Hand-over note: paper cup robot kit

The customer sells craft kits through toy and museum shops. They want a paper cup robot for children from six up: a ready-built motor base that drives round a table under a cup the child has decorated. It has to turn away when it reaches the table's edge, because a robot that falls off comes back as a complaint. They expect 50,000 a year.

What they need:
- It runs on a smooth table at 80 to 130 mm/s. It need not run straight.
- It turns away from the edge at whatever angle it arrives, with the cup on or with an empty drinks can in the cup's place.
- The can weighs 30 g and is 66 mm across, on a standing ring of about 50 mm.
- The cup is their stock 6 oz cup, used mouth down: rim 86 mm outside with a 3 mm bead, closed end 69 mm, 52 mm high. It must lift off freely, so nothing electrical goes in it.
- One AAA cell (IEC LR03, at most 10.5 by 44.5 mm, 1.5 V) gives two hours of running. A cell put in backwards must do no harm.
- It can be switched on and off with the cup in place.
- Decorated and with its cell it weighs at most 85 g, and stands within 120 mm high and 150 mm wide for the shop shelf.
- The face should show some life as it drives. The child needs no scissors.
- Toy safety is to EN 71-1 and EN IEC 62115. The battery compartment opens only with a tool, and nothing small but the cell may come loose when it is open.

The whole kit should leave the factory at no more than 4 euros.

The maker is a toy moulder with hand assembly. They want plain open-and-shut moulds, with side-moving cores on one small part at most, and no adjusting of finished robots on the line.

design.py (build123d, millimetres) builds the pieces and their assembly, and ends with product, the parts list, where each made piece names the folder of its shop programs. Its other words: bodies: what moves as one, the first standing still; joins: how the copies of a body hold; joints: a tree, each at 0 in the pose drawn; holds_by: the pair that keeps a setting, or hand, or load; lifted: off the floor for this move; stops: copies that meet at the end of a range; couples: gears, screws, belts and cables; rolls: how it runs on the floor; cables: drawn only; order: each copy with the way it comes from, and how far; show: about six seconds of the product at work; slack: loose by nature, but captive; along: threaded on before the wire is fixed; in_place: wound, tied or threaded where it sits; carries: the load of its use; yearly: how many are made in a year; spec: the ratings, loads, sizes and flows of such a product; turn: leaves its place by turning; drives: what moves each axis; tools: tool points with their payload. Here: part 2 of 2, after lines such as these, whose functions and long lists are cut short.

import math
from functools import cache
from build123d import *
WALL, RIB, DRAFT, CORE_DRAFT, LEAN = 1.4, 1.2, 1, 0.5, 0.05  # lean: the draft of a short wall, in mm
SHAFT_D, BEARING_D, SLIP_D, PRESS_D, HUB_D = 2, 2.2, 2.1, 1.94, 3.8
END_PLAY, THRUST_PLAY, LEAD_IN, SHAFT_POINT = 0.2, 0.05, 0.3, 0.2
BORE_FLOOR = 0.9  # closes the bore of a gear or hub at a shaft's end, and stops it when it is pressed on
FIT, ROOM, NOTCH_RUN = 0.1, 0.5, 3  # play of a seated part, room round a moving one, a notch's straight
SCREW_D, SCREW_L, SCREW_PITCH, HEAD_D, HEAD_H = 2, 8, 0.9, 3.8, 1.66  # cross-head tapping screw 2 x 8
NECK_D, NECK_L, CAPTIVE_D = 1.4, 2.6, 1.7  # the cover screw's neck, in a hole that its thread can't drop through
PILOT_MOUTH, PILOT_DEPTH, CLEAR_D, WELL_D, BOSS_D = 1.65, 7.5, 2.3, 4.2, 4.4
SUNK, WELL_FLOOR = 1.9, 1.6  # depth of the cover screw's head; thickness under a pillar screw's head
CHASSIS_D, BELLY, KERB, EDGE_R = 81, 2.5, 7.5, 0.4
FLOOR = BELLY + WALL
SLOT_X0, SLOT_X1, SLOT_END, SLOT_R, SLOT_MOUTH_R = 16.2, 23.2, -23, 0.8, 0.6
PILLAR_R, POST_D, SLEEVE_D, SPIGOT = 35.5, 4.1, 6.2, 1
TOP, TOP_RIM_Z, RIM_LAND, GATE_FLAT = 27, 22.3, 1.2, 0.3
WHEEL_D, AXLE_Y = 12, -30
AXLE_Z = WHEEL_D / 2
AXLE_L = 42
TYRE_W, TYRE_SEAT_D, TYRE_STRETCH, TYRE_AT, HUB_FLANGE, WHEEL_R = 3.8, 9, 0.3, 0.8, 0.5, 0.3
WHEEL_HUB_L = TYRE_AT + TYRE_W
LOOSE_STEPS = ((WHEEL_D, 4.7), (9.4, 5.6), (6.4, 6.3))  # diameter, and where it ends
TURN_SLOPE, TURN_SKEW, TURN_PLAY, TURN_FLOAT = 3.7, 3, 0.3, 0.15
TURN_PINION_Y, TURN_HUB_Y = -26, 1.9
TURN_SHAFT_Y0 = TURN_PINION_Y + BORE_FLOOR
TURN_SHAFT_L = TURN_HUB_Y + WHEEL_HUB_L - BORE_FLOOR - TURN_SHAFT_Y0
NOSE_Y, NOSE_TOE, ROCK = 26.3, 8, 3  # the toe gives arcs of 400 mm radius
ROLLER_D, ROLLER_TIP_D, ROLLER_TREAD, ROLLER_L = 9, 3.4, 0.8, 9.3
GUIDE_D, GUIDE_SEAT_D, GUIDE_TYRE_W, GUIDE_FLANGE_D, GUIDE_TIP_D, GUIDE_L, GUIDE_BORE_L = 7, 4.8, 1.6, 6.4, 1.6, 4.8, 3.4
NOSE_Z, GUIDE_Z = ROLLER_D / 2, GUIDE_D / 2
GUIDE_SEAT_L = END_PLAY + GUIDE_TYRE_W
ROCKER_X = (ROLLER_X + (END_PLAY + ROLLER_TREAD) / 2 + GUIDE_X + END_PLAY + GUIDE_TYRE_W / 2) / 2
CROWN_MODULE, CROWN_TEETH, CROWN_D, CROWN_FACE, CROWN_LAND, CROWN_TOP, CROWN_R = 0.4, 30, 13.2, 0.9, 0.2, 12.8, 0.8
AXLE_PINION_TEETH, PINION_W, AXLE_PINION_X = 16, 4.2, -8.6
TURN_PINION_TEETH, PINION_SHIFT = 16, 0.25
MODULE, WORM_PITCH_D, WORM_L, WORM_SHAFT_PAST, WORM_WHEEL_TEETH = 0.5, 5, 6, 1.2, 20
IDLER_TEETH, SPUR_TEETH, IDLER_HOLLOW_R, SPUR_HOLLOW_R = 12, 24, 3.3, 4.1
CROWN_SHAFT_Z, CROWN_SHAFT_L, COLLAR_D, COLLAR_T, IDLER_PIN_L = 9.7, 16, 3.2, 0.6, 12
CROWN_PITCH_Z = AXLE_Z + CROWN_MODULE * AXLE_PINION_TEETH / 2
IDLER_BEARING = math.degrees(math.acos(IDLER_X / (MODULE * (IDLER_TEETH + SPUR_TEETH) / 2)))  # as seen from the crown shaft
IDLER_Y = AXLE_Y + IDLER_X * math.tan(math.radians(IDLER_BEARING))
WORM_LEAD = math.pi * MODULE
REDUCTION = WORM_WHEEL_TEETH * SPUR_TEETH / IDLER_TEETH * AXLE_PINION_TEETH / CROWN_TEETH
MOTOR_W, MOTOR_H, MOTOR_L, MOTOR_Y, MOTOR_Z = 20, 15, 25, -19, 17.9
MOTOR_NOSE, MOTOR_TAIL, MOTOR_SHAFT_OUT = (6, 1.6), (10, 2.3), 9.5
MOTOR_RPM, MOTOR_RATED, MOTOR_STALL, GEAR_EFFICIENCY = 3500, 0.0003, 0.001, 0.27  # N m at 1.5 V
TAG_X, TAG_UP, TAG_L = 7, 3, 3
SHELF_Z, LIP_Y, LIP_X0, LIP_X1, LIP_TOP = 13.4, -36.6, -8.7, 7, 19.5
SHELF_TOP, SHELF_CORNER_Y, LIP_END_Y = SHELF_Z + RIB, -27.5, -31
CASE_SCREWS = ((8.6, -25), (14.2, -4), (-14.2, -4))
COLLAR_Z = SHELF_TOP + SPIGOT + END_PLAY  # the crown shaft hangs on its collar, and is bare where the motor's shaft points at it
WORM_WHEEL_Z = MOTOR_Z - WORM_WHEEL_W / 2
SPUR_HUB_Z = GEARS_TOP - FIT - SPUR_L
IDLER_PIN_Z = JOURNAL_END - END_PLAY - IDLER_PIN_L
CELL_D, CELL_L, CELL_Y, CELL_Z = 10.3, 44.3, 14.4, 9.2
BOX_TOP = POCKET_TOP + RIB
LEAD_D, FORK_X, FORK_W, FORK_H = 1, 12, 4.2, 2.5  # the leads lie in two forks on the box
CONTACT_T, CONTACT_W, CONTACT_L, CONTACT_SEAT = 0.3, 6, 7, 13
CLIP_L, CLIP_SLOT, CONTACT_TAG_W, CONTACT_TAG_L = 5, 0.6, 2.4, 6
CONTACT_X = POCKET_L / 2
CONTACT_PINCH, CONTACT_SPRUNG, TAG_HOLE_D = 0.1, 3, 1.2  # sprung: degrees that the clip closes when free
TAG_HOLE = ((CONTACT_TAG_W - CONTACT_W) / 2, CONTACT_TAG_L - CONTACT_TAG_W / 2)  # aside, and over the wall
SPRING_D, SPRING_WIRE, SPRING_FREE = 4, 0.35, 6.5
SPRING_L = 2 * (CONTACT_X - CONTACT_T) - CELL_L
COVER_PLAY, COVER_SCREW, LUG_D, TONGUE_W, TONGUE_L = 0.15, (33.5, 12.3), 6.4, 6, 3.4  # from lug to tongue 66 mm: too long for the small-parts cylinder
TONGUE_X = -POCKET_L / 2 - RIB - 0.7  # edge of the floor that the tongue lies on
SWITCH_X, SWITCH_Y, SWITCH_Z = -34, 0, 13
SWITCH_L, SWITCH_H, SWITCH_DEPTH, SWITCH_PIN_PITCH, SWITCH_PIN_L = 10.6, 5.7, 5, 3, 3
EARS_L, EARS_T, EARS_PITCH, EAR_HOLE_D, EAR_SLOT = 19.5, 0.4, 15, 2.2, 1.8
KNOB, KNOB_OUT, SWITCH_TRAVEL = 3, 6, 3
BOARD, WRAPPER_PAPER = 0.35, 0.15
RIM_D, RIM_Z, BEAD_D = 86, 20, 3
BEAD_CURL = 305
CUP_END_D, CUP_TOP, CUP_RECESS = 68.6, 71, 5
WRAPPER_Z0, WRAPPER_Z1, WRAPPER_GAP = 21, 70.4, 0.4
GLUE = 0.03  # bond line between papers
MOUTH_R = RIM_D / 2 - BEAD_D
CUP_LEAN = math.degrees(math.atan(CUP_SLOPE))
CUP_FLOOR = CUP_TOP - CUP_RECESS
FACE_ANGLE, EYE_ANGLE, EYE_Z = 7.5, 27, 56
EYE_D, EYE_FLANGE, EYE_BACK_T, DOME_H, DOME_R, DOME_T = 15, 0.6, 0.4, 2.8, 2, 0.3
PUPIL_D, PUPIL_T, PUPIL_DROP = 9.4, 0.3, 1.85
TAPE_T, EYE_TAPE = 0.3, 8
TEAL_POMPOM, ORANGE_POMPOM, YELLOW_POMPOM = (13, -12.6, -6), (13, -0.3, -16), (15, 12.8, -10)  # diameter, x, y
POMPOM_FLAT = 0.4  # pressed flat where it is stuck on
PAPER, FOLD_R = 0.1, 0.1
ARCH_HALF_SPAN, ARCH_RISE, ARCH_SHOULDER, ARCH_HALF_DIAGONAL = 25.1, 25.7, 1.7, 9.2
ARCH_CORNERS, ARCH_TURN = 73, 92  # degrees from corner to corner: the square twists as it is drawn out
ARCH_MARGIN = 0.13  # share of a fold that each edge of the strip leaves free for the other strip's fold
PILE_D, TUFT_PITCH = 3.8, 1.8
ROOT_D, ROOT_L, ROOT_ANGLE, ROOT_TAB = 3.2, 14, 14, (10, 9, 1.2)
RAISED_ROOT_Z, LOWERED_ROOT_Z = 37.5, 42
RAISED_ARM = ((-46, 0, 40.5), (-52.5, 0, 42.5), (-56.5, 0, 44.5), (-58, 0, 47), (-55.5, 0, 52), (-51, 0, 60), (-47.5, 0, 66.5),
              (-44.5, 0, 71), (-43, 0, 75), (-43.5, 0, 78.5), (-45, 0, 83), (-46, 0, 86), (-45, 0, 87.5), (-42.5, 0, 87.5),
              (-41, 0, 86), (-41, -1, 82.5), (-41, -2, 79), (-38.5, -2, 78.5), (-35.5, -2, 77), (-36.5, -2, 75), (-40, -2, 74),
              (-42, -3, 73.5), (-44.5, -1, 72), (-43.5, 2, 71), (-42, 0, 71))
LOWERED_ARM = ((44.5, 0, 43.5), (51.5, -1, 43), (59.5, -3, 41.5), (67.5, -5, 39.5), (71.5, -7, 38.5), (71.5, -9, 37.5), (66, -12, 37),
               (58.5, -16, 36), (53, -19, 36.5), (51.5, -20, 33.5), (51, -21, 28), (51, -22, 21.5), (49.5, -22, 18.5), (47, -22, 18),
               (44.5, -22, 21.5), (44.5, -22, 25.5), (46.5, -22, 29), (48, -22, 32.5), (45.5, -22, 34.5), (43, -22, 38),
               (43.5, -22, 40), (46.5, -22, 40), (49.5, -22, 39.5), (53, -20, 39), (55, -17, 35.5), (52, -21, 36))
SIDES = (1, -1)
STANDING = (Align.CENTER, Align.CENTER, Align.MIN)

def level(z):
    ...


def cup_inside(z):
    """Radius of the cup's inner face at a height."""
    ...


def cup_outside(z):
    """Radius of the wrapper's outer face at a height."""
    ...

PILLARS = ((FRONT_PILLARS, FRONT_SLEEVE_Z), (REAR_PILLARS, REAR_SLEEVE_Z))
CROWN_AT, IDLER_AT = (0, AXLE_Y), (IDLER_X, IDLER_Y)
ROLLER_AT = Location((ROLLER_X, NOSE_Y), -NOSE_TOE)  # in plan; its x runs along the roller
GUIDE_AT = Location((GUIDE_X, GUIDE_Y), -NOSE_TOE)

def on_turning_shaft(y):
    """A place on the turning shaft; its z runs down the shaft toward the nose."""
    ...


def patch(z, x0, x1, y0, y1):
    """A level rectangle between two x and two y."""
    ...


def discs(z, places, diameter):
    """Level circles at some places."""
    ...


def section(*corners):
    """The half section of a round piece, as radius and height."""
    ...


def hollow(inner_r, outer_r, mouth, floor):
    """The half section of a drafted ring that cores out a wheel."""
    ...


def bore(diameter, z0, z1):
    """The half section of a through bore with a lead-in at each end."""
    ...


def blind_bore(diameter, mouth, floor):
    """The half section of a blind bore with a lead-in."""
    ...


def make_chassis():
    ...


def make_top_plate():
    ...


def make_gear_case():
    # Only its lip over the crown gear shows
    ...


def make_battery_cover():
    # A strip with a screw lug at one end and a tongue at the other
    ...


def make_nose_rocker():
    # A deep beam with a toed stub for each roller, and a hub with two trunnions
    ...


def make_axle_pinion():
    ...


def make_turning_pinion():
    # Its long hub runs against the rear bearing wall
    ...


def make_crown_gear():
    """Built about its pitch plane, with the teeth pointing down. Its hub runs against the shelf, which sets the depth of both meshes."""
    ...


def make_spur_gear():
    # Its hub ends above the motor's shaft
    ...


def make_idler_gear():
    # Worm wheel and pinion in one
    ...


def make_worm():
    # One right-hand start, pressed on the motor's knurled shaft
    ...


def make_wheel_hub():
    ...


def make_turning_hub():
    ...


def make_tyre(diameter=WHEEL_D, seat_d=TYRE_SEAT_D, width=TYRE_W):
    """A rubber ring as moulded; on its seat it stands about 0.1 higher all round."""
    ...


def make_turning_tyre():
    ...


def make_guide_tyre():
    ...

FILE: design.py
def make_loose_wheel():
    with BuildPart() as wheel:
        extrude(discs(0, [(0, 0)], BOSS_D), 2 * END_PLAY)
        for start, (diameter, end) in zip((2 * END_PLAY, *[end for _, end in LOOSE_STEPS]), LOOSE_STEPS):
            extrude(discs(start, [(0, 0)], diameter), end - start, taper=CORE_DRAFT)
            fillet(wheel.edges().group_by(Axis.Z)[-1], WHEEL_R)
        for diameter, end in LOOSE_STEPS[:2]:  # cored from the inner side
            revolve(hollow(BOSS_D / 2, diameter / 2 - RIB, 2 * END_PLAY, end - RIB), mode=Mode.SUBTRACT)
        revolve(bore(BEARING_D, 0, LOOSE_STEPS[-1][1]), mode=Mode.SUBTRACT)
    return wheel.part


def make_nose_roller():
    # Its cone climbs back over the table's edge
    bore_r, boss_r, tread_r = BEARING_D / 2, BOSS_D / 2, ROLLER_D / 2
    with BuildPart() as roller:
        revolve(section((bore_r + LEAD_IN, 0), (boss_r, 0), (boss_r, END_PLAY), (tread_r, END_PLAY), (tread_r, ROLLER_TREAD),
                        (ROLLER_TIP_D / 2, ROLLER_L), (bore_r, ROLLER_L), (bore_r, LEAD_IN)))
        revolve(hollow(boss_r, tread_r - RIB, END_PLAY, ROLLER_TREAD + ROOM), mode=Mode.SUBTRACT)
    return roller.part


def make_guide_roller():
    # A seat for its tyre, a flange, and a short cone: it climbs back first, and lifts only the rocker. Its tip takes the side thrust
    seat_r, flange_r = GUIDE_SEAT_D / 2, GUIDE_FLANGE_D / 2
    with BuildPart() as roller:
        revolve(section((0, 0), (seat_r - LEAD_IN, 0), (seat_r, LEAD_IN), (seat_r, GUIDE_SEAT_L), (flange_r, GUIDE_SEAT_L),
                        (flange_r, GUIDE_SEAT_L + HUB_FLANGE), (GUIDE_TIP_D / 2, GUIDE_L), (0, GUIDE_L)))
        revolve(blind_bore(BEARING_D, 0, GUIDE_BORE_L), mode=Mode.SUBTRACT)
    return roller.part


def make_shaft(length):
    """Steel wire with chamfered ends; gears and hubs sit on rolled knurls."""
    with BuildPart() as shaft:
        Cylinder(SHAFT_D / 2, length, align=STANDING)
        chamfer(shaft.edges().filter_by(GeomType.CIRCLE), SHAFT_POINT)
    return shaft.part


def make_axle():
    return make_shaft(AXLE_L)


def make_turning_shaft():
    return make_shaft(TURN_SHAFT_L)


def make_crown_shaft():
    plain = make_shaft(CROWN_SHAFT_L)
    with BuildPart() as shaft:
        add(plain)
        extrude(discs(COLLAR_Z - CROWN_SHAFT_Z, [(0, 0)], COLLAR_D), COLLAR_T)
    return shaft.part


def make_contact():
    # A plate that meets the cell, a clip that straddles an end wall of the battery box, and a solder tag that stands free above it.
    # The origin is on the wall's inner top edge
    t, gap = CONTACT_T, RIB - CONTACT_PINCH
    with BuildPart() as contact:
        with BuildSketch(Plane.XZ) as clip:
            Polygon((-t, -CONTACT_L), (0, -CONTACT_L), (0, t), (gap, t), (gap, -CLIP_L), (gap + t, -CLIP_L), (gap + t, 2 * t), (-t, 2 * t), align=None)
            fillet(clip.vertices().group_by(Axis.Y)[-2], t)
            fillet(clip.vertices().group_by(Axis.Y)[-1], 2 * t)
        extrude(amount=-CONTACT_W / 2)
        with BuildSketch(Plane.YZ):
            with Locations((0, -CONTACT_L)):
                Rectangle(CONTACT_W / 2, CONTACT_L + CONTACT_TAG_L, align=(Align.MAX, Align.MIN))
            with Locations((-CLIP_SLOT / 2, CONTACT_TAG_L / 2)):
                SlotCenterToCenter(CONTACT_TAG_L + 2 * CLIP_SLOT, CLIP_SLOT, rotation=90, mode=Mode.SUBTRACT)
            with Locations(TAG_HOLE):
                Circle(TAG_HOLE_D / 2, mode=Mode.SUBTRACT)
        extrude(amount=-t)
    return contact.part


def make_cell_spring():
    # It bears on the flat minus end of the LR03 cell, which is 4.3 across at least
    with BuildPart() as spring:
        Cylinder(SPRING_D / 2, SPRING_L, align=STANDING)
        Hole(SPRING_D / 2 - SPRING_WIRE)
    return spring.part


# ================================================================ Bought units of the module

def make_motor():
    """Size 130 can; the shaft leaves the front face at z = 0."""
    with BuildPart() as motor:
        with BuildSketch():
            Circle(MOTOR_W / 2)
            Rectangle(MOTOR_W, MOTOR_H, mode=Mode.INTERSECT)
        extrude(amount=-MOTOR_L)
        extrude(discs(0, [(0, 0)], MOTOR_NOSE[0]), MOTOR_NOSE[1])
        extrude(discs(-MOTOR_L, [(0, 0)], MOTOR_TAIL[0]), -MOTOR_TAIL[1])
        with BuildSketch(level(-MOTOR_L)):  # solder tags
            with Locations([(side * TAG_X, TAG_UP) for side in SIDES]):
                Rectangle(0.4, 2)
        extrude(amount=-TAG_L)
        extrude(discs(MOTOR_NOSE[1], [(0, 0)], SHAFT_D + 0.06), -MOTOR_NOSE[1] - MOTOR_L, mode=Mode.SUBTRACT)
        extrude(discs(-2, [(0, 0)], 13), 6 - MOTOR_L, mode=Mode.SUBTRACT)
    return motor.part


def make_motor_rotor():
    with BuildPart() as rotor:
        extrude(discs(MOTOR_SHAFT_OUT, [(0, 0)], SHAFT_D), 0.2 - MOTOR_SHAFT_OUT - MOTOR_L)
        extrude(discs(-2.2, [(0, 0)], 12.4), 6.4 - MOTOR_L)
    return rotor.part


def make_capacitor():
    """Ceramic disc, its legs bent out to the motor's tags."""
    with BuildPart() as capacitor:
        with BuildSketch(Plane.XZ.offset(-1)):
            Circle(2.2)
        extrude(amount=-2)
        fillet(capacitor.edges().filter_by(GeomType.CIRCLE), 0.8)
        for side in SIDES:
            with BuildLine() as leg:
                FilletPolyline((side, 2, 0), (side * (TAG_X - 0.45), 2, 0), (side * (TAG_X - 0.45), -2, 0), radius=1)
            with BuildSketch(Plane.YZ.offset(side)):
                with Locations((2, 0)):
                    Circle(0.25)
            sweep(path=leg.line)
    return capacitor.part


def make_switch():
    """Its face is at x = 0 and looks to -x."""
    with BuildPart() as switch:
        Box(SWITCH_DEPTH, SWITCH_L, SWITCH_H, align=(Align.MIN, Align.CENTER, Align.CENTER))
        with BuildSketch(Plane.YZ):
            Rectangle(EARS_L, SWITCH_H)
            with GridLocations(EARS_PITCH, 0, 2, 1):
                Circle(EAR_HOLE_D / 2, mode=Mode.SUBTRACT)
        extrude(amount=EARS_T)
        with Locations([(SWITCH_DEPTH, k * SWITCH_PIN_PITCH, 0) for k in (-1, 0, 1)]):
            Box(SWITCH_PIN_L, 0.4, 1.2, align=(Align.MIN, Align.CENTER, Align.CENTER))
        Box(2, KNOB + SWITCH_TRAVEL, KNOB + 0.1, mode=Mode.SUBTRACT)
        with Locations((1.7, 0, 0)):
            Box(2.1, KNOB + SWITCH_TRAVEL + 3, KNOB + 1.1, mode=Mode.SUBTRACT)
    return switch.part


def make_switch_knob():
    with BuildPart() as knob:
        with Locations((1, 0, 0)):
            Box(KNOB_OUT + 1, KNOB, KNOB, align=(Align.MAX, Align.CENTER, Align.CENTER))
        with Locations((1.7, 0, 0)):
            Box(2, KNOB + 2.8, KNOB + 1)
        with Locations([(-KNOB_OUT, y, 0) for y in (-0.6, 0.6)]):
            Box(0.6, 0.5, KNOB, mode=Mode.SUBTRACT)
    return knob.part


def make_cell():
    with BuildPart() as cell:
        Cylinder(CELL_D / 2, CELL_L - 1.2, align=STANDING)
        chamfer(cell.edges().filter_by(GeomType.CIRCLE), 0.4)
        Cylinder(1.85, CELL_L, align=STANDING)
    return cell.part


def make_screw():
    r = SCREW_D / 2
    with BuildPart() as screw:
        revolve(section((0, -SCREW_L), (0.2, -SCREW_L), (r, 1.6 - SCREW_L), (r, 0), (HEAD_D / 2, 0), (HEAD_D / 2, 0.96), (1.3, HEAD_H), (0, HEAD_H)))
        with BuildSketch(level(HEAD_H)):
            Rectangle(2.2, 0.5)
            Rectangle(0.5, 2.2)
        extrude(amount=-0.9, mode=Mode.SUBTRACT)
    return screw.part


def make_cover_screw():
    """The same screw with a neck under its head."""
    plain = make_screw()
    with BuildPart() as screw:
        add(plain)
        revolve(section((NECK_D / 2, 0), (SCREW_D, 0), (SCREW_D, -NECK_L), (NECK_D / 2, -NECK_L)), mode=Mode.SUBTRACT)
    return screw.part


# ================================================================ Cup and decoration

def make_cup():
    """A stock paper cup, mouth down: a wall with a curled rim, and a bottom whose skirt is sealed into the wall's hem."""
    bead, foot = Vector(MOUTH_R + BEAD_D / 2, RIM_Z), 3 * BOARD
    with BuildPart() as cup:
        with BuildSketch(Plane.XZ) as half:
            with BuildLine():
                curl_in = CenterArc(bead, BEAD_D / 2, 180, BEAD_CURL)
                curl_out = CenterArc(bead, BEAD_D / 2 - BOARD, 180, BEAD_CURL)
                Line(curl_in @ 1, curl_out @ 1)
                Polyline(curl_out @ 0, (CUP_END_D / 2, CUP_TOP), (CUP_END_D / 2 - foot, CUP_TOP), (cup_inside(CUP_FLOOR) + BOARD - foot, CUP_FLOOR), (0, CUP_FLOOR),
                         (0, CUP_FLOOR - BOARD), (cup_inside(CUP_FLOOR - BOARD), CUP_FLOOR - BOARD), curl_in @ 0)
            make_face()
            fillet(half.vertices().group_by(Axis.Y)[-1], 1.3 * BOARD)
        revolve(axis=Axis.Z)
    return cup.part


def make_wrapper():
    outer = [(cup_outside(z), z) for z in (WRAPPER_Z0, WRAPPER_Z1)]
    with BuildPart() as wrapper:
        revolve(section(*outer, *[(r - WRAPPER_PAPER, z) for r, z in outer[::-1]]))
        extrude(patch(RIM_Z, -WRAPPER_GAP / 2, WRAPPER_GAP / 2, 0, RIM_D), CUP_TOP, mode=Mode.SUBTRACT)  # the ends meet opposite the face
    return wrapper.part


def make_eye_back():
    with BuildPart() as back:
        Cylinder(EYE_D / 2, EYE_BACK_T, align=STANDING)
    return back.part


def make_eye_blister(inset=0):
    """The dome's outer shape, or what lies a depth inside it."""
    radius = EYE_D / 2 - EYE_FLANGE - inset
    with BuildPart() as blister:
        extrude(discs(0, [(0, 0)], 2 * radius), DOME_H - inset, taper=5)
        fillet(blister.edges().group_by(Axis.Z)[-1], DOME_R - inset)
    return blister.part


def make_eye_dome():
    outside, inside = make_eye_blister(), make_eye_blister(DOME_T)
    with BuildPart() as dome:
        Cylinder(EYE_D / 2, DOME_T, align=STANDING)
        add(outside)
        add(inside, mode=Mode.SUBTRACT)
    return dome.part


def make_pupil():
    with BuildPart() as pupil:
        Cylinder(PUPIL_D / 2, PUPIL_T, align=STANDING)
    return pupil.part


def on_cup(angle, z, out=0):
    """A place on the wrapper, at an angle from -y toward +x: its z points outward and its y up the wall."""
    return Rot(0, 0, angle) * Location((0, -cup_outside(z), z), (90 - CUP_LEAN, 0, 0)) * Pos(0, 0, out)


def wrapper_under(z):
    """The wrapper's cone as seen from a place on it."""
    with BuildPart() as cone:
        revolve(section((0, z - 10), (cup_outside(z - 10) + GLUE, z - 10), (cup_outside(z + 10) + GLUE, z + 10), (0, z + 10)))
    return on_cup(0, z).inverse() * cone.part


def make_eye_tape():
    # Foam tape, pressed to the cup's curve
    cup = wrapper_under(EYE_Z)
    with BuildPart() as tape:
        extrude(patch(TAPE_T - GLUE, -EYE_TAPE / 2, EYE_TAPE / 2, -EYE_TAPE / 2, EYE_TAPE / 2), -2)
        add(cup, mode=Mode.SUBTRACT)
    return tape.part


def make_pompom(diameter):
    # A ball of fibres, drawn as its envelope
    with BuildPart() as pompom:
        with Locations((0, 0, diameter / 2 - POMPOM_FLAT)):
            Sphere(diameter / 2)
        split(bisect_by=Plane.XY)
    return pompom.part


def make_arm_tab(z):
    # Adhesive tab that the arm's root is pressed into
    cup, (length, height, thickness) = wrapper_under(z), ROOT_TAB
    with BuildPart() as tab:
        extrude(patch(thickness, -length / 2, length / 2, -height / 2, height / 2), -2 * thickness)
        add(cup, mode=Mode.SUBTRACT)
        with Locations((0, 0, TAPE_T + ROOT_D / 2)):
            Cylinder(ROOT_D / 2 + GLUE, ROOT_L, rotation=(0, 90, 0), mode=Mode.SUBTRACT)
    return tab.part


def root_place(side, z):
    return on_cup(side * (90 + ROOT_ANGLE), z)


def make_arm(side, z, bends):
    """Tufts of pile along a wire, after a straight root that lies on the cup."""
    # Each ring of fibres is drawn as its envelope
    end, shoulder = [(root_place(side, z) * Pos(way * side * ROOT_L / 2, 0, TAPE_T + ROOT_D / 2)).position for way in SIDES]
    with BuildLine():
        wire = Spline(shoulder + Vector(side * 0.4, 0, 0), *bends)
    count = round(wire.length / TUFT_PITCH)
    with BuildPart() as arm:
        with BuildSketch(Plane(end, z_dir=shoulder - end)):
            Circle(ROOT_D / 2)
        extrude(amount=ROOT_L)
        with Locations([Plane(wire @ (k / count), z_dir=wire % (k / count)).location for k in range(count + 1)]):
            Sphere(PILE_D / 2)
    return arm.part


def arch_corner(k):
    """Corner k of the chain of folds. The three at each end lie flat on the cup's bottom."""
    last = ARCH_CORNERS - 1
    along = math.pi * min(max((k - 2) / (last - 4), 0), 1)
    around = math.radians((k - last / 2) * ARCH_TURN)
    out = ARCH_HALF_DIAGONAL * math.cos(around) + ARCH_SHOULDER * abs(math.sin(2 * along))
    return Vector(-(ARCH_HALF_SPAN + out) * math.cos(along), ARCH_HALF_DIAGONAL * math.sin(around), (ARCH_RISE + out) * math.sin(along) + PAPER / 2)


def arch_creases():
    """The strip's two ends and the creases between them, each from its left edge to its right.
    Each square lies between two folds and buckles along a diagonal as the arch is drawn out."""
    pairs = []
    for k in range(0, ARCH_CORNERS - 2, 2):
        fold = (k, k + 1)
        diagonal = (k, k + 2) if k < (ARCH_CORNERS - 3) / 2 else (k + 3, k + 1)
        lines = [fold, diagonal] if k < ARCH_CORNERS - 3 else [fold]
        pairs += [line[::-1] if k % 4 else line for line in lines]
    ends = [(arch_corner(a), arch_corner(b)) for a, b in pairs]
    return [(a + (b - a) * ARCH_MARGIN, b + (a - b) * ARCH_MARGIN) for a, b in ends]


def arch_folds():
    """The flat facets of a strip, and between them each fold's axis, angle and inner side."""
    creases, mid_r = arch_creases(), FOLD_R + PAPER / 2
    facets, folds, start = [], [], creases[0]
    for before, (left, right), after in zip(creases, creases[1:], creases[2:]):
        along = (right - left).normalized()
        ways = (left + right - before[0] - before[1], after[0] + after[1] - left - right)
        arrive, leave = [(way - along * way.dot(along)).normalized() for way in ways]
        angle = arrive.get_angle(leave)
        setback = mid_r * math.tan(math.radians(angle / 2))
        inward = (leave - arrive * leave.dot(arrive)).normalized()
        facets.append((*start, right - arrive * setback, left - arrive * setback))
        folds.append((Axis(left - arrive * setback + inward * mid_r, arrive.cross(inward)), angle, inward))
        start = (left + leave * setback, right + leave * setback)
    return facets + [(*start, *creases[-1][::-1])], folds


@cache
def make_arch_strip():
    facets, folds = arch_folds()
    with BuildPart() as strip:
        pieces = [extrude(Face(Wire.make_polygon(corners)), PAPER / 2, both=True, mode=Mode.PRIVATE) for corners in facets]
        for (_, _, right, left), (axis, angle, inward) in zip(facets, folds):
            half = inward * (PAPER / 2)
            edge = Face(Wire.make_polygon([left - half, right - half, right + half, left + half]))
            pieces.append(revolve(edge, axis, angle, mode=Mode.PRIVATE))
        add(pieces)
    return strip.part


# ================================================================ Assembly

TO_X, FROM_X, FROM_Y, UPSIDE_DOWN = (0, 90, 0), (0, -90, 0), (90, 0, 0), (180, 0, 0)
AXLE_X0 = -SLOT_X0 - END_PLAY - WHEEL_HUB_L + BORE_FLOOR
TURN_PHASE = (180 - TURN_SKEW * CROWN_TEETH) / TURN_PINION_TEETH  # puts a gap of the pinion under a tooth of the crown
WORM_Y = MOTOR_Y - MOTOR_SHAFT_OUT + WORM_SHAFT_PAST + WORM_L
WORM_PHASE = -360 * (WORM_Y - IDLER_Y) / WORM_LEAD  # puts its thread into a gap of the wheel
MOTOR_REAR = MOTOR_Y + MOTOR_L
SPRING_X = CONTACT_T - CONTACT_X
EYES = [on_cup(FACE_ANGLE + side * EYE_ANGLE, EYE_Z) for side in SIDES]
ON_CUP_FLOOR = CUP_FLOOR + GLUE

if __name__ == "__main__":
    screw, contact = make_screw(), make_contact()
    eye_tape, eye_back, pupil, eye_dome = make_eye_tape(), make_eye_back(), make_pupil(), make_eye_dome()
    arm_tab = make_arm_tab((RAISED_ROOT_Z + LOWERED_ROOT_Z) / 2)
    assembly = Compound(children=[
        Location() * make_chassis(),  # Chassis-1
        Location() * make_top_plate(),  # Top plate-1
        Location() * make_gear_case(),  # Gear case-1
        Location() * make_battery_cover(),  # Battery cover-1
        Location((0, MOTOR_Y, MOTOR_Z), FROM_Y) * make_motor(),  # Motor-1
        Location((0, MOTOR_Y, MOTOR_Z), FROM_Y) * make_motor_rotor(),  # Motor rotor-1
        Location((0, MOTOR_REAR + TAG_L, MOTOR_Z + TAG_UP)) * make_capacitor(),  # Capacitor-1
        Location((0, WORM_Y, MOTOR_Z), (90, 0, WORM_PHASE)) * make_worm(),  # Worm-1
        Location((*IDLER_AT, IDLER_PIN_Z)) * make_shaft(IDLER_PIN_L),  # Idler pin-1
        Location((*IDLER_AT, WORM_WHEEL_Z)) * make_idler_gear(),  # Idler gear-1
        Location((*CROWN_AT, CROWN_SHAFT_Z)) * make_crown_shaft(),  # Crown shaft-1
        Location((*CROWN_AT, SPUR_HUB_Z), (0, 0, IDLER_BEARING)) * make_spur_gear(),  # Spur gear-1
        Location((*CROWN_AT, CROWN_PITCH_Z)) * make_crown_gear(),  # Crown gear-1
        Location((AXLE_X0, AXLE_Y, AXLE_Z), TO_X) * make_axle(),  # Axle-1
        Location((AXLE_PINION_X, AXLE_Y, AXLE_Z), TO_X) * make_axle_pinion(),  # Axle pinion-1
        Location((-SLOT_X0 - END_PLAY, AXLE_Y, AXLE_Z), FROM_X) * make_wheel_hub(),  # Wheel hub-1
        Location((-SLOT_X0 - END_PLAY - TYRE_AT, AXLE_Y, AXLE_Z), FROM_X) * make_tyre(),  # Tyre-1
        Location((SLOT_X0 + END_PLAY, AXLE_Y, AXLE_Z), TO_X) * make_loose_wheel(),  # Loose wheel-1
        on_turning_shaft(TURN_SHAFT_Y0) * make_turning_shaft(),  # Turning shaft-1
        on_turning_shaft(TURN_PINION_Y) * Rot(0, 0, TURN_PHASE) * make_turning_pinion(),  # Turning pinion-1
        on_turning_shaft(TURN_HUB_Y) * make_turning_hub(),  # Turning hub-1
        on_turning_shaft(TURN_HUB_Y + TYRE_AT) * make_turning_tyre(),  # Turning tyre-1
        Location() * make_nose_rocker(),  # Nose rocker-1
        ROLLER_AT * Location((0, 0, NOSE_Z), TO_X) * make_nose_roller(),  # Nose roller-1
        GUIDE_AT * Location((0, 0, GUIDE_Z), TO_X) * make_guide_roller(),  # Guide roller-1
        GUIDE_AT * Location((END_PLAY, 0, GUIDE_Z), TO_X) * make_guide_tyre(),  # Guide tyre-1
        Location((CONTACT_X, CELL_Y, CONTACT_SEAT)) * contact,  # Contact-1
        Location((-CONTACT_X, CELL_Y, CONTACT_SEAT), (0, 0, 180)) * contact,  # Contact-2
        Location((SPRING_X, CELL_Y, CELL_Z), TO_X) * make_cell_spring(),  # Cell spring-1
        Location((SPRING_X + SPRING_L, CELL_Y, CELL_Z), TO_X) * make_cell(),  # Cell-1
        Location((SWITCH_X, SWITCH_Y, SWITCH_Z)) * make_switch(),  # Switch-1
        Location((SWITCH_X, SWITCH_Y + SWITCH_TRAVEL / 2, SWITCH_Z)) * make_switch_knob(),  # Switch knob-1
        *[Location((*place, sleeve_z + SPIGOT + WELL_FLOOR)) * screw for places, sleeve_z in PILLARS for place in places],  # Screw
        *[Location((*place, SHELF_Z), UPSIDE_DOWN) * screw for place in CASE_SCREWS],  # Screw
        Location((*COVER_SCREW, BELLY + SUNK), UPSIDE_DOWN) * make_cover_screw(),  # Cover screw-1
        Location() * make_cup(),  # Cup-1
        Location() * make_wrapper(),  # Wrapper-1
        *[eye * eye_tape for eye in EYES],  # Eye tape
        *[eye * Pos(0, 0, TAPE_T) * eye_back for eye in EYES],  # Eye back
        *[eye * Pos(0, -PUPIL_DROP, TAPE_T + EYE_BACK_T) * pupil for eye in EYES],  # Pupil
        *[eye * Pos(0, 0, TAPE_T + EYE_BACK_T) * eye_dome for eye in EYES],  # Eye dome
        Location((0, 0, ON_CUP_FLOOR)) * make_arch_strip(),  # First arch strip-1
        Location((0, 0, ON_CUP_FLOOR), (0, 0, 180)) * make_arch_strip(),  # Second arch strip-1
        Location((*TEAL_POMPOM[1:], ON_CUP_FLOOR)) * make_pompom(TEAL_POMPOM[0]),  # Teal pompom-1
        Location((*ORANGE_POMPOM[1:], ON_CUP_FLOOR)) * make_pompom(ORANGE_POMPOM[0]),  # Orange pompom-1
        Location((*YELLOW_POMPOM[1:], ON_CUP_FLOOR)) * make_pompom(YELLOW_POMPOM[0]),  # Yellow pompom-1
        root_place(-1, RAISED_ROOT_Z) * arm_tab,  # Arm tab-1
        root_place(1, LOWERED_ROOT_Z) * arm_tab,  # Arm tab-2
        Location() * make_arm(-1, RAISED_ROOT_Z, RAISED_ARM),  # Raised arm-1
        Location() * make_arm(1, LOWERED_ROOT_Z, LOWERED_ARM),  # Lowered arm-1
    ])

BLUE, WHITE, GREEN = "#18b4dc plastic", "#f4f4f2 plastic", "#3cd80e paint"
UP, DOWN = [0, 0, 1], [0, 0, -1]
X, Y, MINUS_X, MINUS_Y = [1, 0, 0], [0, 1, 0], [-1, 0, 0], [0, -1, 0]
DOWN_SHAFT, ALONG_ROLLER = on_turning_shaft(0).z_axis.direction, ROLLER_AT.x_axis.direction
PAYLOAD = 0.03  # kg: an empty can or bottle in place of the cup
MOTOR = "130 brushed DC motor 1.5 V, 3500 rpm at 0.3 mN m, knurled shaft"
SWITCH = "slide switch SS-12F15G6, 0.5 A"
PIPE_CLEANER = {"bought": "pipe cleaner 4 x 150", "material": "felt", "finish": GREEN, "grams": 0.5}
TAG_Y, TAG_Z = MOTOR_REAR + TAG_L - 0.5, MOTOR_Z + TAG_UP
PIN_X = SWITCH_X + SWITCH_DEPTH + SWITCH_PIN_L
SOLDER_X, SOLDER_Z, LEAD_Z = CONTACT_X - CONTACT_T, CONTACT_SEAT + TAG_HOLE[1], BOX_TOP + 0.6 * LEAD_D


def made(folder, material, finish, **more):
    return {"folder": folder, "material": material, "finish": finish, **more}


def put(copies, way, travel):
    return {"put": copies if isinstance(copies, list) else [copies], "from": list(way), "travel": travel}


def lead(colour, *points):
    return {"d": LEAD_D, "finish": f"{colour} plastic", "through": [["frame", list(at), list(way)] for at, way in points]}


def to_motor(side):
    """A lead's way through its fork, and round a loop of slack to the motor's tag."""
    inward = (-side, 0, 0)
    return (((side * (FORK_X + RIB), CELL_Y, LEAD_Z), inward), ((side * (FORK_X - RIB), CELL_Y, LEAD_Z), inward), ((side * 6.5, 18.5, 18), Y),
            ((side * 11.5, 23, TAG_Z), (side, 0, 0)), ((side * 16.5, 16, TAG_Z + 1), MINUS_Y), ((side * (TAG_X + 0.3), TAG_Y, TAG_Z), inward))


def eye_steps(n):
    outward = list(Plane(EYES[n - 1]).z_dir)
    return [put(f"Eye tape-{n}", outward, 10),
            {"group": f"eye {n}", "steps": [{"put": [f"Eye back-{n}"]}, put(f"Pupil-{n}", outward, 10), put(f"Eye dome-{n}", outward, 10)]},
            put(f"@eye {n}", outward, 10)]


def arm_steps(n, arm, side, z):
    outward = list(Plane(root_place(side, z)).z_dir)
    return [put(f"Arm tab-{n}", outward, 10), put(arm, outward, 30)]

product = {
    "name": "Paper cup robot, a toy that turns at the table's edge",
    "yearly": 50000,
    "pieces": {
        "Chassis": made("chassis", "ABS", BLUE),
        "Top plate": made("top_plate", "ABS", BLUE),
        "Gear case": made("gear_case", "ABS", BLUE),
        "Battery cover": made("battery_cover", "ABS", BLUE),
        "Nose rocker": made("nose_rocker", "acetal (POM)", BLUE),
        "Worm": made("worm", "acetal (POM)", WHITE),
        "Idler gear": made("idler_gear", "PA6", WHITE),
        "Spur gear": made("spur_gear", "acetal (POM)", WHITE),
        "Crown gear": made("crown_gear", "acetal (POM)", WHITE),
        "Axle pinion": made("axle_pinion", "PA6", BLUE),
        "Turning pinion": made("turning_pinion", "PA6", BLUE),
        "Wheel hub": made("wheel_hub", "acetal (POM)", BLUE),
        "Tyre": made("tyre", "rubber NR", "black rubber"),
        "Turning hub": made("turning_hub", "acetal (POM)", BLUE),
        "Turning tyre": made("turning_tyre", "rubber NR", "black rubber"),
        "Loose wheel": made("loose_wheel", "ABS", BLUE),
        "Nose roller": made("nose_roller", "ABS", BLUE),
        "Guide roller": made("guide_roller", "ABS", BLUE),
        "Guide tyre": made("guide_tyre", "rubber NR", "black rubber"),
        "Axle": made("axle", "cold-heading steel C10C", "nickel"),
        "Turning shaft": made("turning_shaft", "cold-heading steel C10C", "nickel"),
        "Crown shaft": made("crown_shaft", "cold-heading steel C10C", "nickel"),
        "Contact": made("contact", "brass C260", "nickel", flexible=True),
        "Cell spring": made("cell_spring", "spring steel", "nickel"),
        "Wrapper": made("wrapper", "card", "#22d4f2 paint"),
        "First arch strip": made("arch_strip", "card", "#d6148f paint", flexible=True),
        "Second arch strip": made("arch_strip", "card", "#1e8ae6 paint", flexible=True),
        "Eye back": made("eye_back", "PET", WHITE),
        "Pupil": made("pupil", "PET", "black plastic"),
        "Eye dome": made("eye_dome", "PET", "clear"),
        "Motor": {"bought": MOTOR, "finish": "zinc steel", "grams": 12},
        "Motor rotor": {"bought": MOTOR, "finish": "steel", "grams": 5},
        "Capacitor": {"bought": "ceramic disc capacitor 100 nF 50 V", "finish": "#d08a2e plastic", "grams": 0.1},
        "Switch": {"bought": SWITCH, "finish": "zinc steel", "grams": 0.7},
        "Switch knob": {"bought": SWITCH, "finish": "black plastic", "grams": 0.1},
        "Cell": {"bought": "CELL AAA", "grams": 11.5},
        "Screw": {"bought": f"TAPPING {SCREW_D}x{SCREW_L}"},
        "Cover screw": {"bought": f"captive cross-head tapping screw {SCREW_D} x {SCREW_L} for battery doors, neck {NECK_D} x {NECK_L}", "finish": "zinc steel", "grams": 0.27,
                        "threads": [{"male": True, "d": SCREW_D, "pitch": -SCREW_PITCH, "from": [0, 0, -NECK_L], "to": [0, 0, -SCREW_L]}]},
        "Idler pin": {"bought": f"ISO2338 {SHAFT_D}x{IDLER_PIN_L}"},
        "Cup": {"bought": "plain paper cup 6 oz, rim 86 mm, 52 mm high", "material": "card", "finish": "#f6f4ef paint", "grams": 4.5},
        "Eye tape": {"bought": "double-sided foam tape 8 x 8", "material": "foam", "finish": WHITE, "grams": 0.01},
        "Arm tab": {"bought": "adhesive tab 10 x 9", "material": "foam", "finish": WHITE, "grams": 0.05},
        "Teal pompom": {"bought": "craft pompom 13 mm, teal", "material": "felt", "finish": "#17ab9c paint", "grams": 0.1},
        "Orange pompom": {"bought": "craft pompom 13 mm, orange", "material": "felt", "finish": "#fb4e2a paint", "grams": 0.1},
        "Yellow pompom": {"bought": "craft pompom 15 mm, yellow", "material": "felt", "finish": "#f7d416 paint", "grams": 0.15},
        "Raised arm": PIPE_CLEANER,
        "Lowered arm": PIPE_CLEANER,
    },
    "bodies": {
        "frame": ["Chassis-1"],
        "axle": ["Axle-1", "Axle pinion-1", "Wheel hub-1", "Tyre-1"],
        "crown": ["Crown shaft-1", "Crown gear-1", "Spur gear-1"],
        "idler": ["Idler gear-1"],
        "rotor": ["Motor rotor-1", "Worm-1"],
        "turning wheel": ["Turning shaft-1", "Turning pinion-1", "Turning hub-1", "Turning tyre-1"],
        "loose wheel": ["Loose wheel-1"],
        "rocker": ["Nose rocker-1"],
        "right roller": ["Guide roller-1", "Guide tyre-1"],
        "left roller": ["Nose roller-1"],
        "knob": ["Switch knob-1"],
        "right pupil": ["Pupil-1"],
        "left pupil": ["Pupil-2"],
    },
    "joins": [
        ["Worm-1", "Motor rotor-1", "press"],
        ["Spur gear-1", "Crown shaft-1", "press"], ["Crown gear-1", "Crown shaft-1", "press"],
        ["Axle pinion-1", "Axle-1", "press"], ["Wheel hub-1", "Axle-1", "press"], ["Tyre-1", "Wheel hub-1", "press"],
        ["Turning pinion-1", "Turning shaft-1", "press"], ["Turning hub-1", "Turning shaft-1", "press"], ["Turning tyre-1", "Turning hub-1", "press"],
        ["Guide tyre-1", "Guide roller-1", "press"],
        ["Contact-1", "Chassis-1", "clamp"], ["Contact-2", "Chassis-1", "clamp"], ["Cell spring-1", "Contact-2", "solder"],
        ["Capacitor-1", "Motor-1", "solder"],
        ["Cup-1", "Top plate-1", "rests"], ["Wrapper-1", "Cup-1", "glue"],
        *[join for n in (1, 2) for join in ([f"Eye tape-{n}", "Wrapper-1", "glue"], [f"Eye back-{n}", f"Eye tape-{n}", "glue"],
                                            [f"Eye dome-{n}", f"Eye back-{n}", "weld"], [f"Arm tab-{n}", "Wrapper-1", "glue"])],
        ["Raised arm-1", "Arm tab-1", "glue"], ["Lowered arm-1", "Arm tab-2", "glue"],
        *[[copy, "Cup-1", "glue"] for copy in ("First arch strip-1", "Second arch strip-1", "Teal pompom-1", "Orange pompom-1", "Yellow pompom-1")],
    ],
    "joints": [
        {"name": "axle", "type": "hinge", "on": "frame", "moves": "axle", "at": [0, AXLE_Y, AXLE_Z], "axis": MINUS_X},
        {"name": "crown", "type": "hinge", "on": "frame", "moves": "crown", "at": [*CROWN_AT, SHELF_TOP], "axis": DOWN},
        {"name": "idler", "type": "hinge", "on": "frame", "moves": "idler", "at": [*IDLER_AT, MOTOR_Z], "axis": UP},
        {"name": "rotor", "type": "hinge", "on": "frame", "moves": "rotor", "at": [0, MOTOR_Y, MOTOR_Z], "axis": MINUS_Y},
        {"name": "turning wheel", "type": "hinge", "on": "frame", "moves": "turning wheel", "at": list(on_turning_shaft(TURN_HUB_Y).position), "axis": list(DOWN_SHAFT)},
        {"name": "loose wheel", "type": "hinge", "on": "frame", "moves": "loose wheel", "at": [SLOT_X0 + 2, AXLE_Y, AXLE_Z], "axis": MINUS_X},
        # On the table the rocker lies level. It tips when the robot is lifted, and in use when a roller is past the edge
        {"name": "rocker", "type": "hinge", "on": "frame", "moves": "rocker", "at": [ROCKER_X, NOSE_Y, NOSE_Z], "axis": Y, "range": [-ROCK, ROCK],
         "holds_by": "load", "lifted": True},
        *[{"name": name, "type": "hinge", "on": "rocker", "moves": name, "at": list((place * Pos(ROLLER_TREAD, 0, z)).position), "axis": list(-ALONG_ROLLER)}
          for name, place, z in (("right roller", GUIDE_AT, GUIDE_Z), ("left roller", ROLLER_AT, NOSE_Z))],
        {"name": "switch", "type": "slide", "on": "frame", "moves": "knob", "at": [SWITCH_X, SWITCH_Y, SWITCH_Z], "axis": MINUS_Y, "range": [0, SWITCH_TRAVEL]},
        *[{"name": name, "type": "hinge", "on": "frame", "moves": name, "at": list((eye * Pos(0, 0, TAPE_T + EYE_BACK_T)).position),
           "axis": list(Plane(eye).z_dir), "slack": True} for name, eye in zip(("right pupil", "left pupil"), EYES)],
    ],
    "stops": [*[{"joint": "switch", "at": at, "between": ["Switch knob-1", "Switch-1"]} for at in (0, SWITCH_TRAVEL)],
              {"joint": "rocker", "at": -ROCK, "between": ["Nose rocker-1", "Top plate-1"]},
              {"joint": "rocker", "at": ROCK, "between": ["Nose roller-1", "Top plate-1"]}],
    "couples": [
        {"follows": "crown", "drive": "axle", "ratio": AXLE_PINION_TEETH / CROWN_TEETH, "between": ["Crown gear-1", "Axle pinion-1"]},
        {"follows": "turning wheel", "drive": "crown", "ratio": CROWN_TEETH / TURN_PINION_TEETH, "between": ["Turning pinion-1", "Crown gear-1"]},
        {"follows": "idler", "drive": "crown", "ratio": SPUR_TEETH / IDLER_TEETH, "between": ["Idler gear-1", "Spur gear-1"]},
        {"follows": "rotor", "drive": "idler", "ratio": WORM_WHEEL_TEETH, "between": ["Worm-1", "Idler gear-1"]},
    ],
    # The one motor drives the turning wheel too, which shares this torque while it is down.
    "drives": [{"joint": "axle", "by": ["Motor-1", "Motor rotor-1"], "rated": round(MOTOR_RATED * REDUCTION * GEAR_EFFICIENCY, 4),
                "peak": round(MOTOR_STALL * REDUCTION * GEAR_EFFICIENCY, 4), "speed": round(6 * MOTOR_RPM / REDUCTION)}],
    "tools": [{"on": "Top plate-1", "at": [0, 0, TOP], "payload_kg": PAYLOAD}],
    "carries": [{"on": ["Top plate-1"], "newtons": round(9.81 * PAYLOAD, 1)}],
    "rolls": {"along": Y, "driven_by": "axle",
              "wheels": [["axle", "Tyre-1"], ["loose wheel", "Loose wheel-1"], ["right roller", "Guide tyre-1"], ["left roller", "Nose roller-1"]]},
    # One rail: the AAA cell, 1.5 V, about 0.22 A running and 0.5 A stalled. The switch is the only control and the stop.
    # Red: plus contact to the motor. Yellow: the motor to the switch's rear pin. Black: the switch's middle pin to the spring contact.
    # The switch lies in the minus side, so that its pins and the contact beside them are of one pole; plus stays on the far side.
    # Red goes on the tag that turns the worm anticlockwise, seen from its free end. Red and yellow have slack to lift the top plate off.
    "cables": [
        lead("red", ((SOLDER_X, CELL_Y + TAG_HOLE[0], SOLDER_Z), MINUS_X), *to_motor(1)),
        lead("yellow", ((PIN_X, SWITCH_Y - SWITCH_PIN_PITCH, SWITCH_Z), X), ((-18.5, 4, SWITCH_Z + 2), Y), ((-17.5, 10.5, LEAD_Z), Y), *to_motor(-1)),
        lead("black", ((PIN_X, SWITCH_Y, SWITCH_Z), X), ((-21.5, 4.5, SWITCH_Z + 2), Y), ((-19.5, 12, SOLDER_Z + 1), Y),
             ((-SOLDER_X, CELL_Y - TAG_HOLE[0], SOLDER_Z), MINUS_X)),
    ],
    # Leads and spring are soldered on the bench, before contacts, switch and motor meet any plastic.
    # Crown, hubs and turning pinion are pressed on until their shafts bottom; worm, spur gear and axle pinion to depth on a stepped anvil.
    "order": [
        {"put": ["Chassis-1"]},
        put("Contact-1", UP, 15),
        {"group": "minus contact", "steps": [{"put": ["Contact-2"]}, put("Cell spring-1", X, 10)]},
        put("@minus contact", UP, 15),
        put(["Switch-1", "Switch knob-1"], UP, 15),
        {"group": "nose", "steps": [{"put": ["Nose rocker-1"]}, put("Nose roller-1", -ALONG_ROLLER, 12),
                                    {"group": "guide", "steps": [{"put": ["Guide roller-1"]}, put("Guide tyre-1", -ALONG_ROLLER, 8)]},
                                    put("@guide", ALONG_ROLLER, 8)]},
        put("@nose", UP, 20),
        {"group": "axle", "steps": [{"put": ["Axle-1"]}, put("Axle pinion-1", X, 35), put("Wheel hub-1", MINUS_X, 10),
                                    put("Tyre-1", MINUS_X, 10), put("Loose wheel-1", X, 10)]},
        put("@axle", UP, 25),
        {"group": "turning wheel", "steps": [{"put": ["Turning shaft-1"]}, put("Turning pinion-1", -DOWN_SHAFT, 10),
                                             put("Turning hub-1", DOWN_SHAFT, 10), put("Turning tyre-1", DOWN_SHAFT, 10)]},
        put("@turning wheel", UP, 25),
        {"group": "gearbox", "steps": [
            {"put": ["Gear case-1"]},
            put("Idler pin-1", UP, 15),
            put("Idler gear-1", UP, 15),
            {"group": "motor", "steps": [{"put": ["Motor-1", "Motor rotor-1"]}, put("Worm-1", MINUS_Y, 12), put("Capacitor-1", Y, 10)]},
            put("@motor", UP, 20),
            {"group": "crown shaft", "steps": [{"put": ["Crown shaft-1"]}, put("Spur gear-1", UP, 10)]},
            put("@crown shaft", UP, 20),
            put("Crown gear-1", DOWN, 10),  # pressed between its own hub and the shaft's bare upper end: no bearing takes the force
            put("Top plate-1", UP, 25),
            put(["Screw-5", "Screw-6", "Screw-7"], DOWN, 15)]},
        # Teeth and bearings are greased before the gearbox goes on.
        put("@gearbox", UP, 25),
        put(["Screw-1", "Screw-2", "Screw-3", "Screw-4"], UP, 30),
        put("Cell-1", DOWN, 15),
        {"put": ["Battery cover-1"], "turn": {"at": [TONGUE_X, CELL_Y, FLOOR + RIB / 2], "axis": Y, "angle": 5}, "path": [[3.7, 0, -0.33], [0, 0, -10]]},
        put("Cover screw-1", DOWN, 12),  # driven through the cover once; undone, it lifts the cover and stays in it
        {"group": "cup", "steps": [
            {"put": ["Cup-1"]},
            put("Wrapper-1", UP, 55),
            put("First arch strip-1", UP, 15),
            {"put": ["Second arch strip-1"], "in_place": "wound"},  # the two are folded across each other first, and go on as one
            *[put(f"{colour} pompom-1", (0, -1, 1.2), 25) for colour in ("Teal", "Yellow", "Orange")],
            *eye_steps(1), *eye_steps(2),
            *arm_steps(1, "Raised arm-1", -1, RAISED_ROOT_Z), *arm_steps(2, "Lowered arm-1", 1, LOWERED_ROOT_Z)]},
        put("@cup", UP, 25),
    ],
    "show": [{"move": {"switch": SWITCH_TRAVEL}, "seconds": 0.6},
             {"move": {"axle": 360, "right pupil": 40, "left pupil": 40}, "seconds": 0.6, "steady": True},
             {"move": {"axle": 1260, "right pupil": -30, "left pupil": -30}, "seconds": 1.5, "steady": True},
             {"move": {"axle": 2160, "right pupil": 30, "left pupil": 30}, "seconds": 1.5, "steady": True},
             {"move": {"axle": 2520, "right pupil": -20, "left pupil": -20}, "seconds": 0.6, "steady": True},
             {"move": {"switch": 0, "right pupil": 0, "left pupil": 0}, "seconds": 0.8}],
    "spec": {"grams": 75, "volts": 1.5, "watts": 0.33, "run_hours": 2},
}
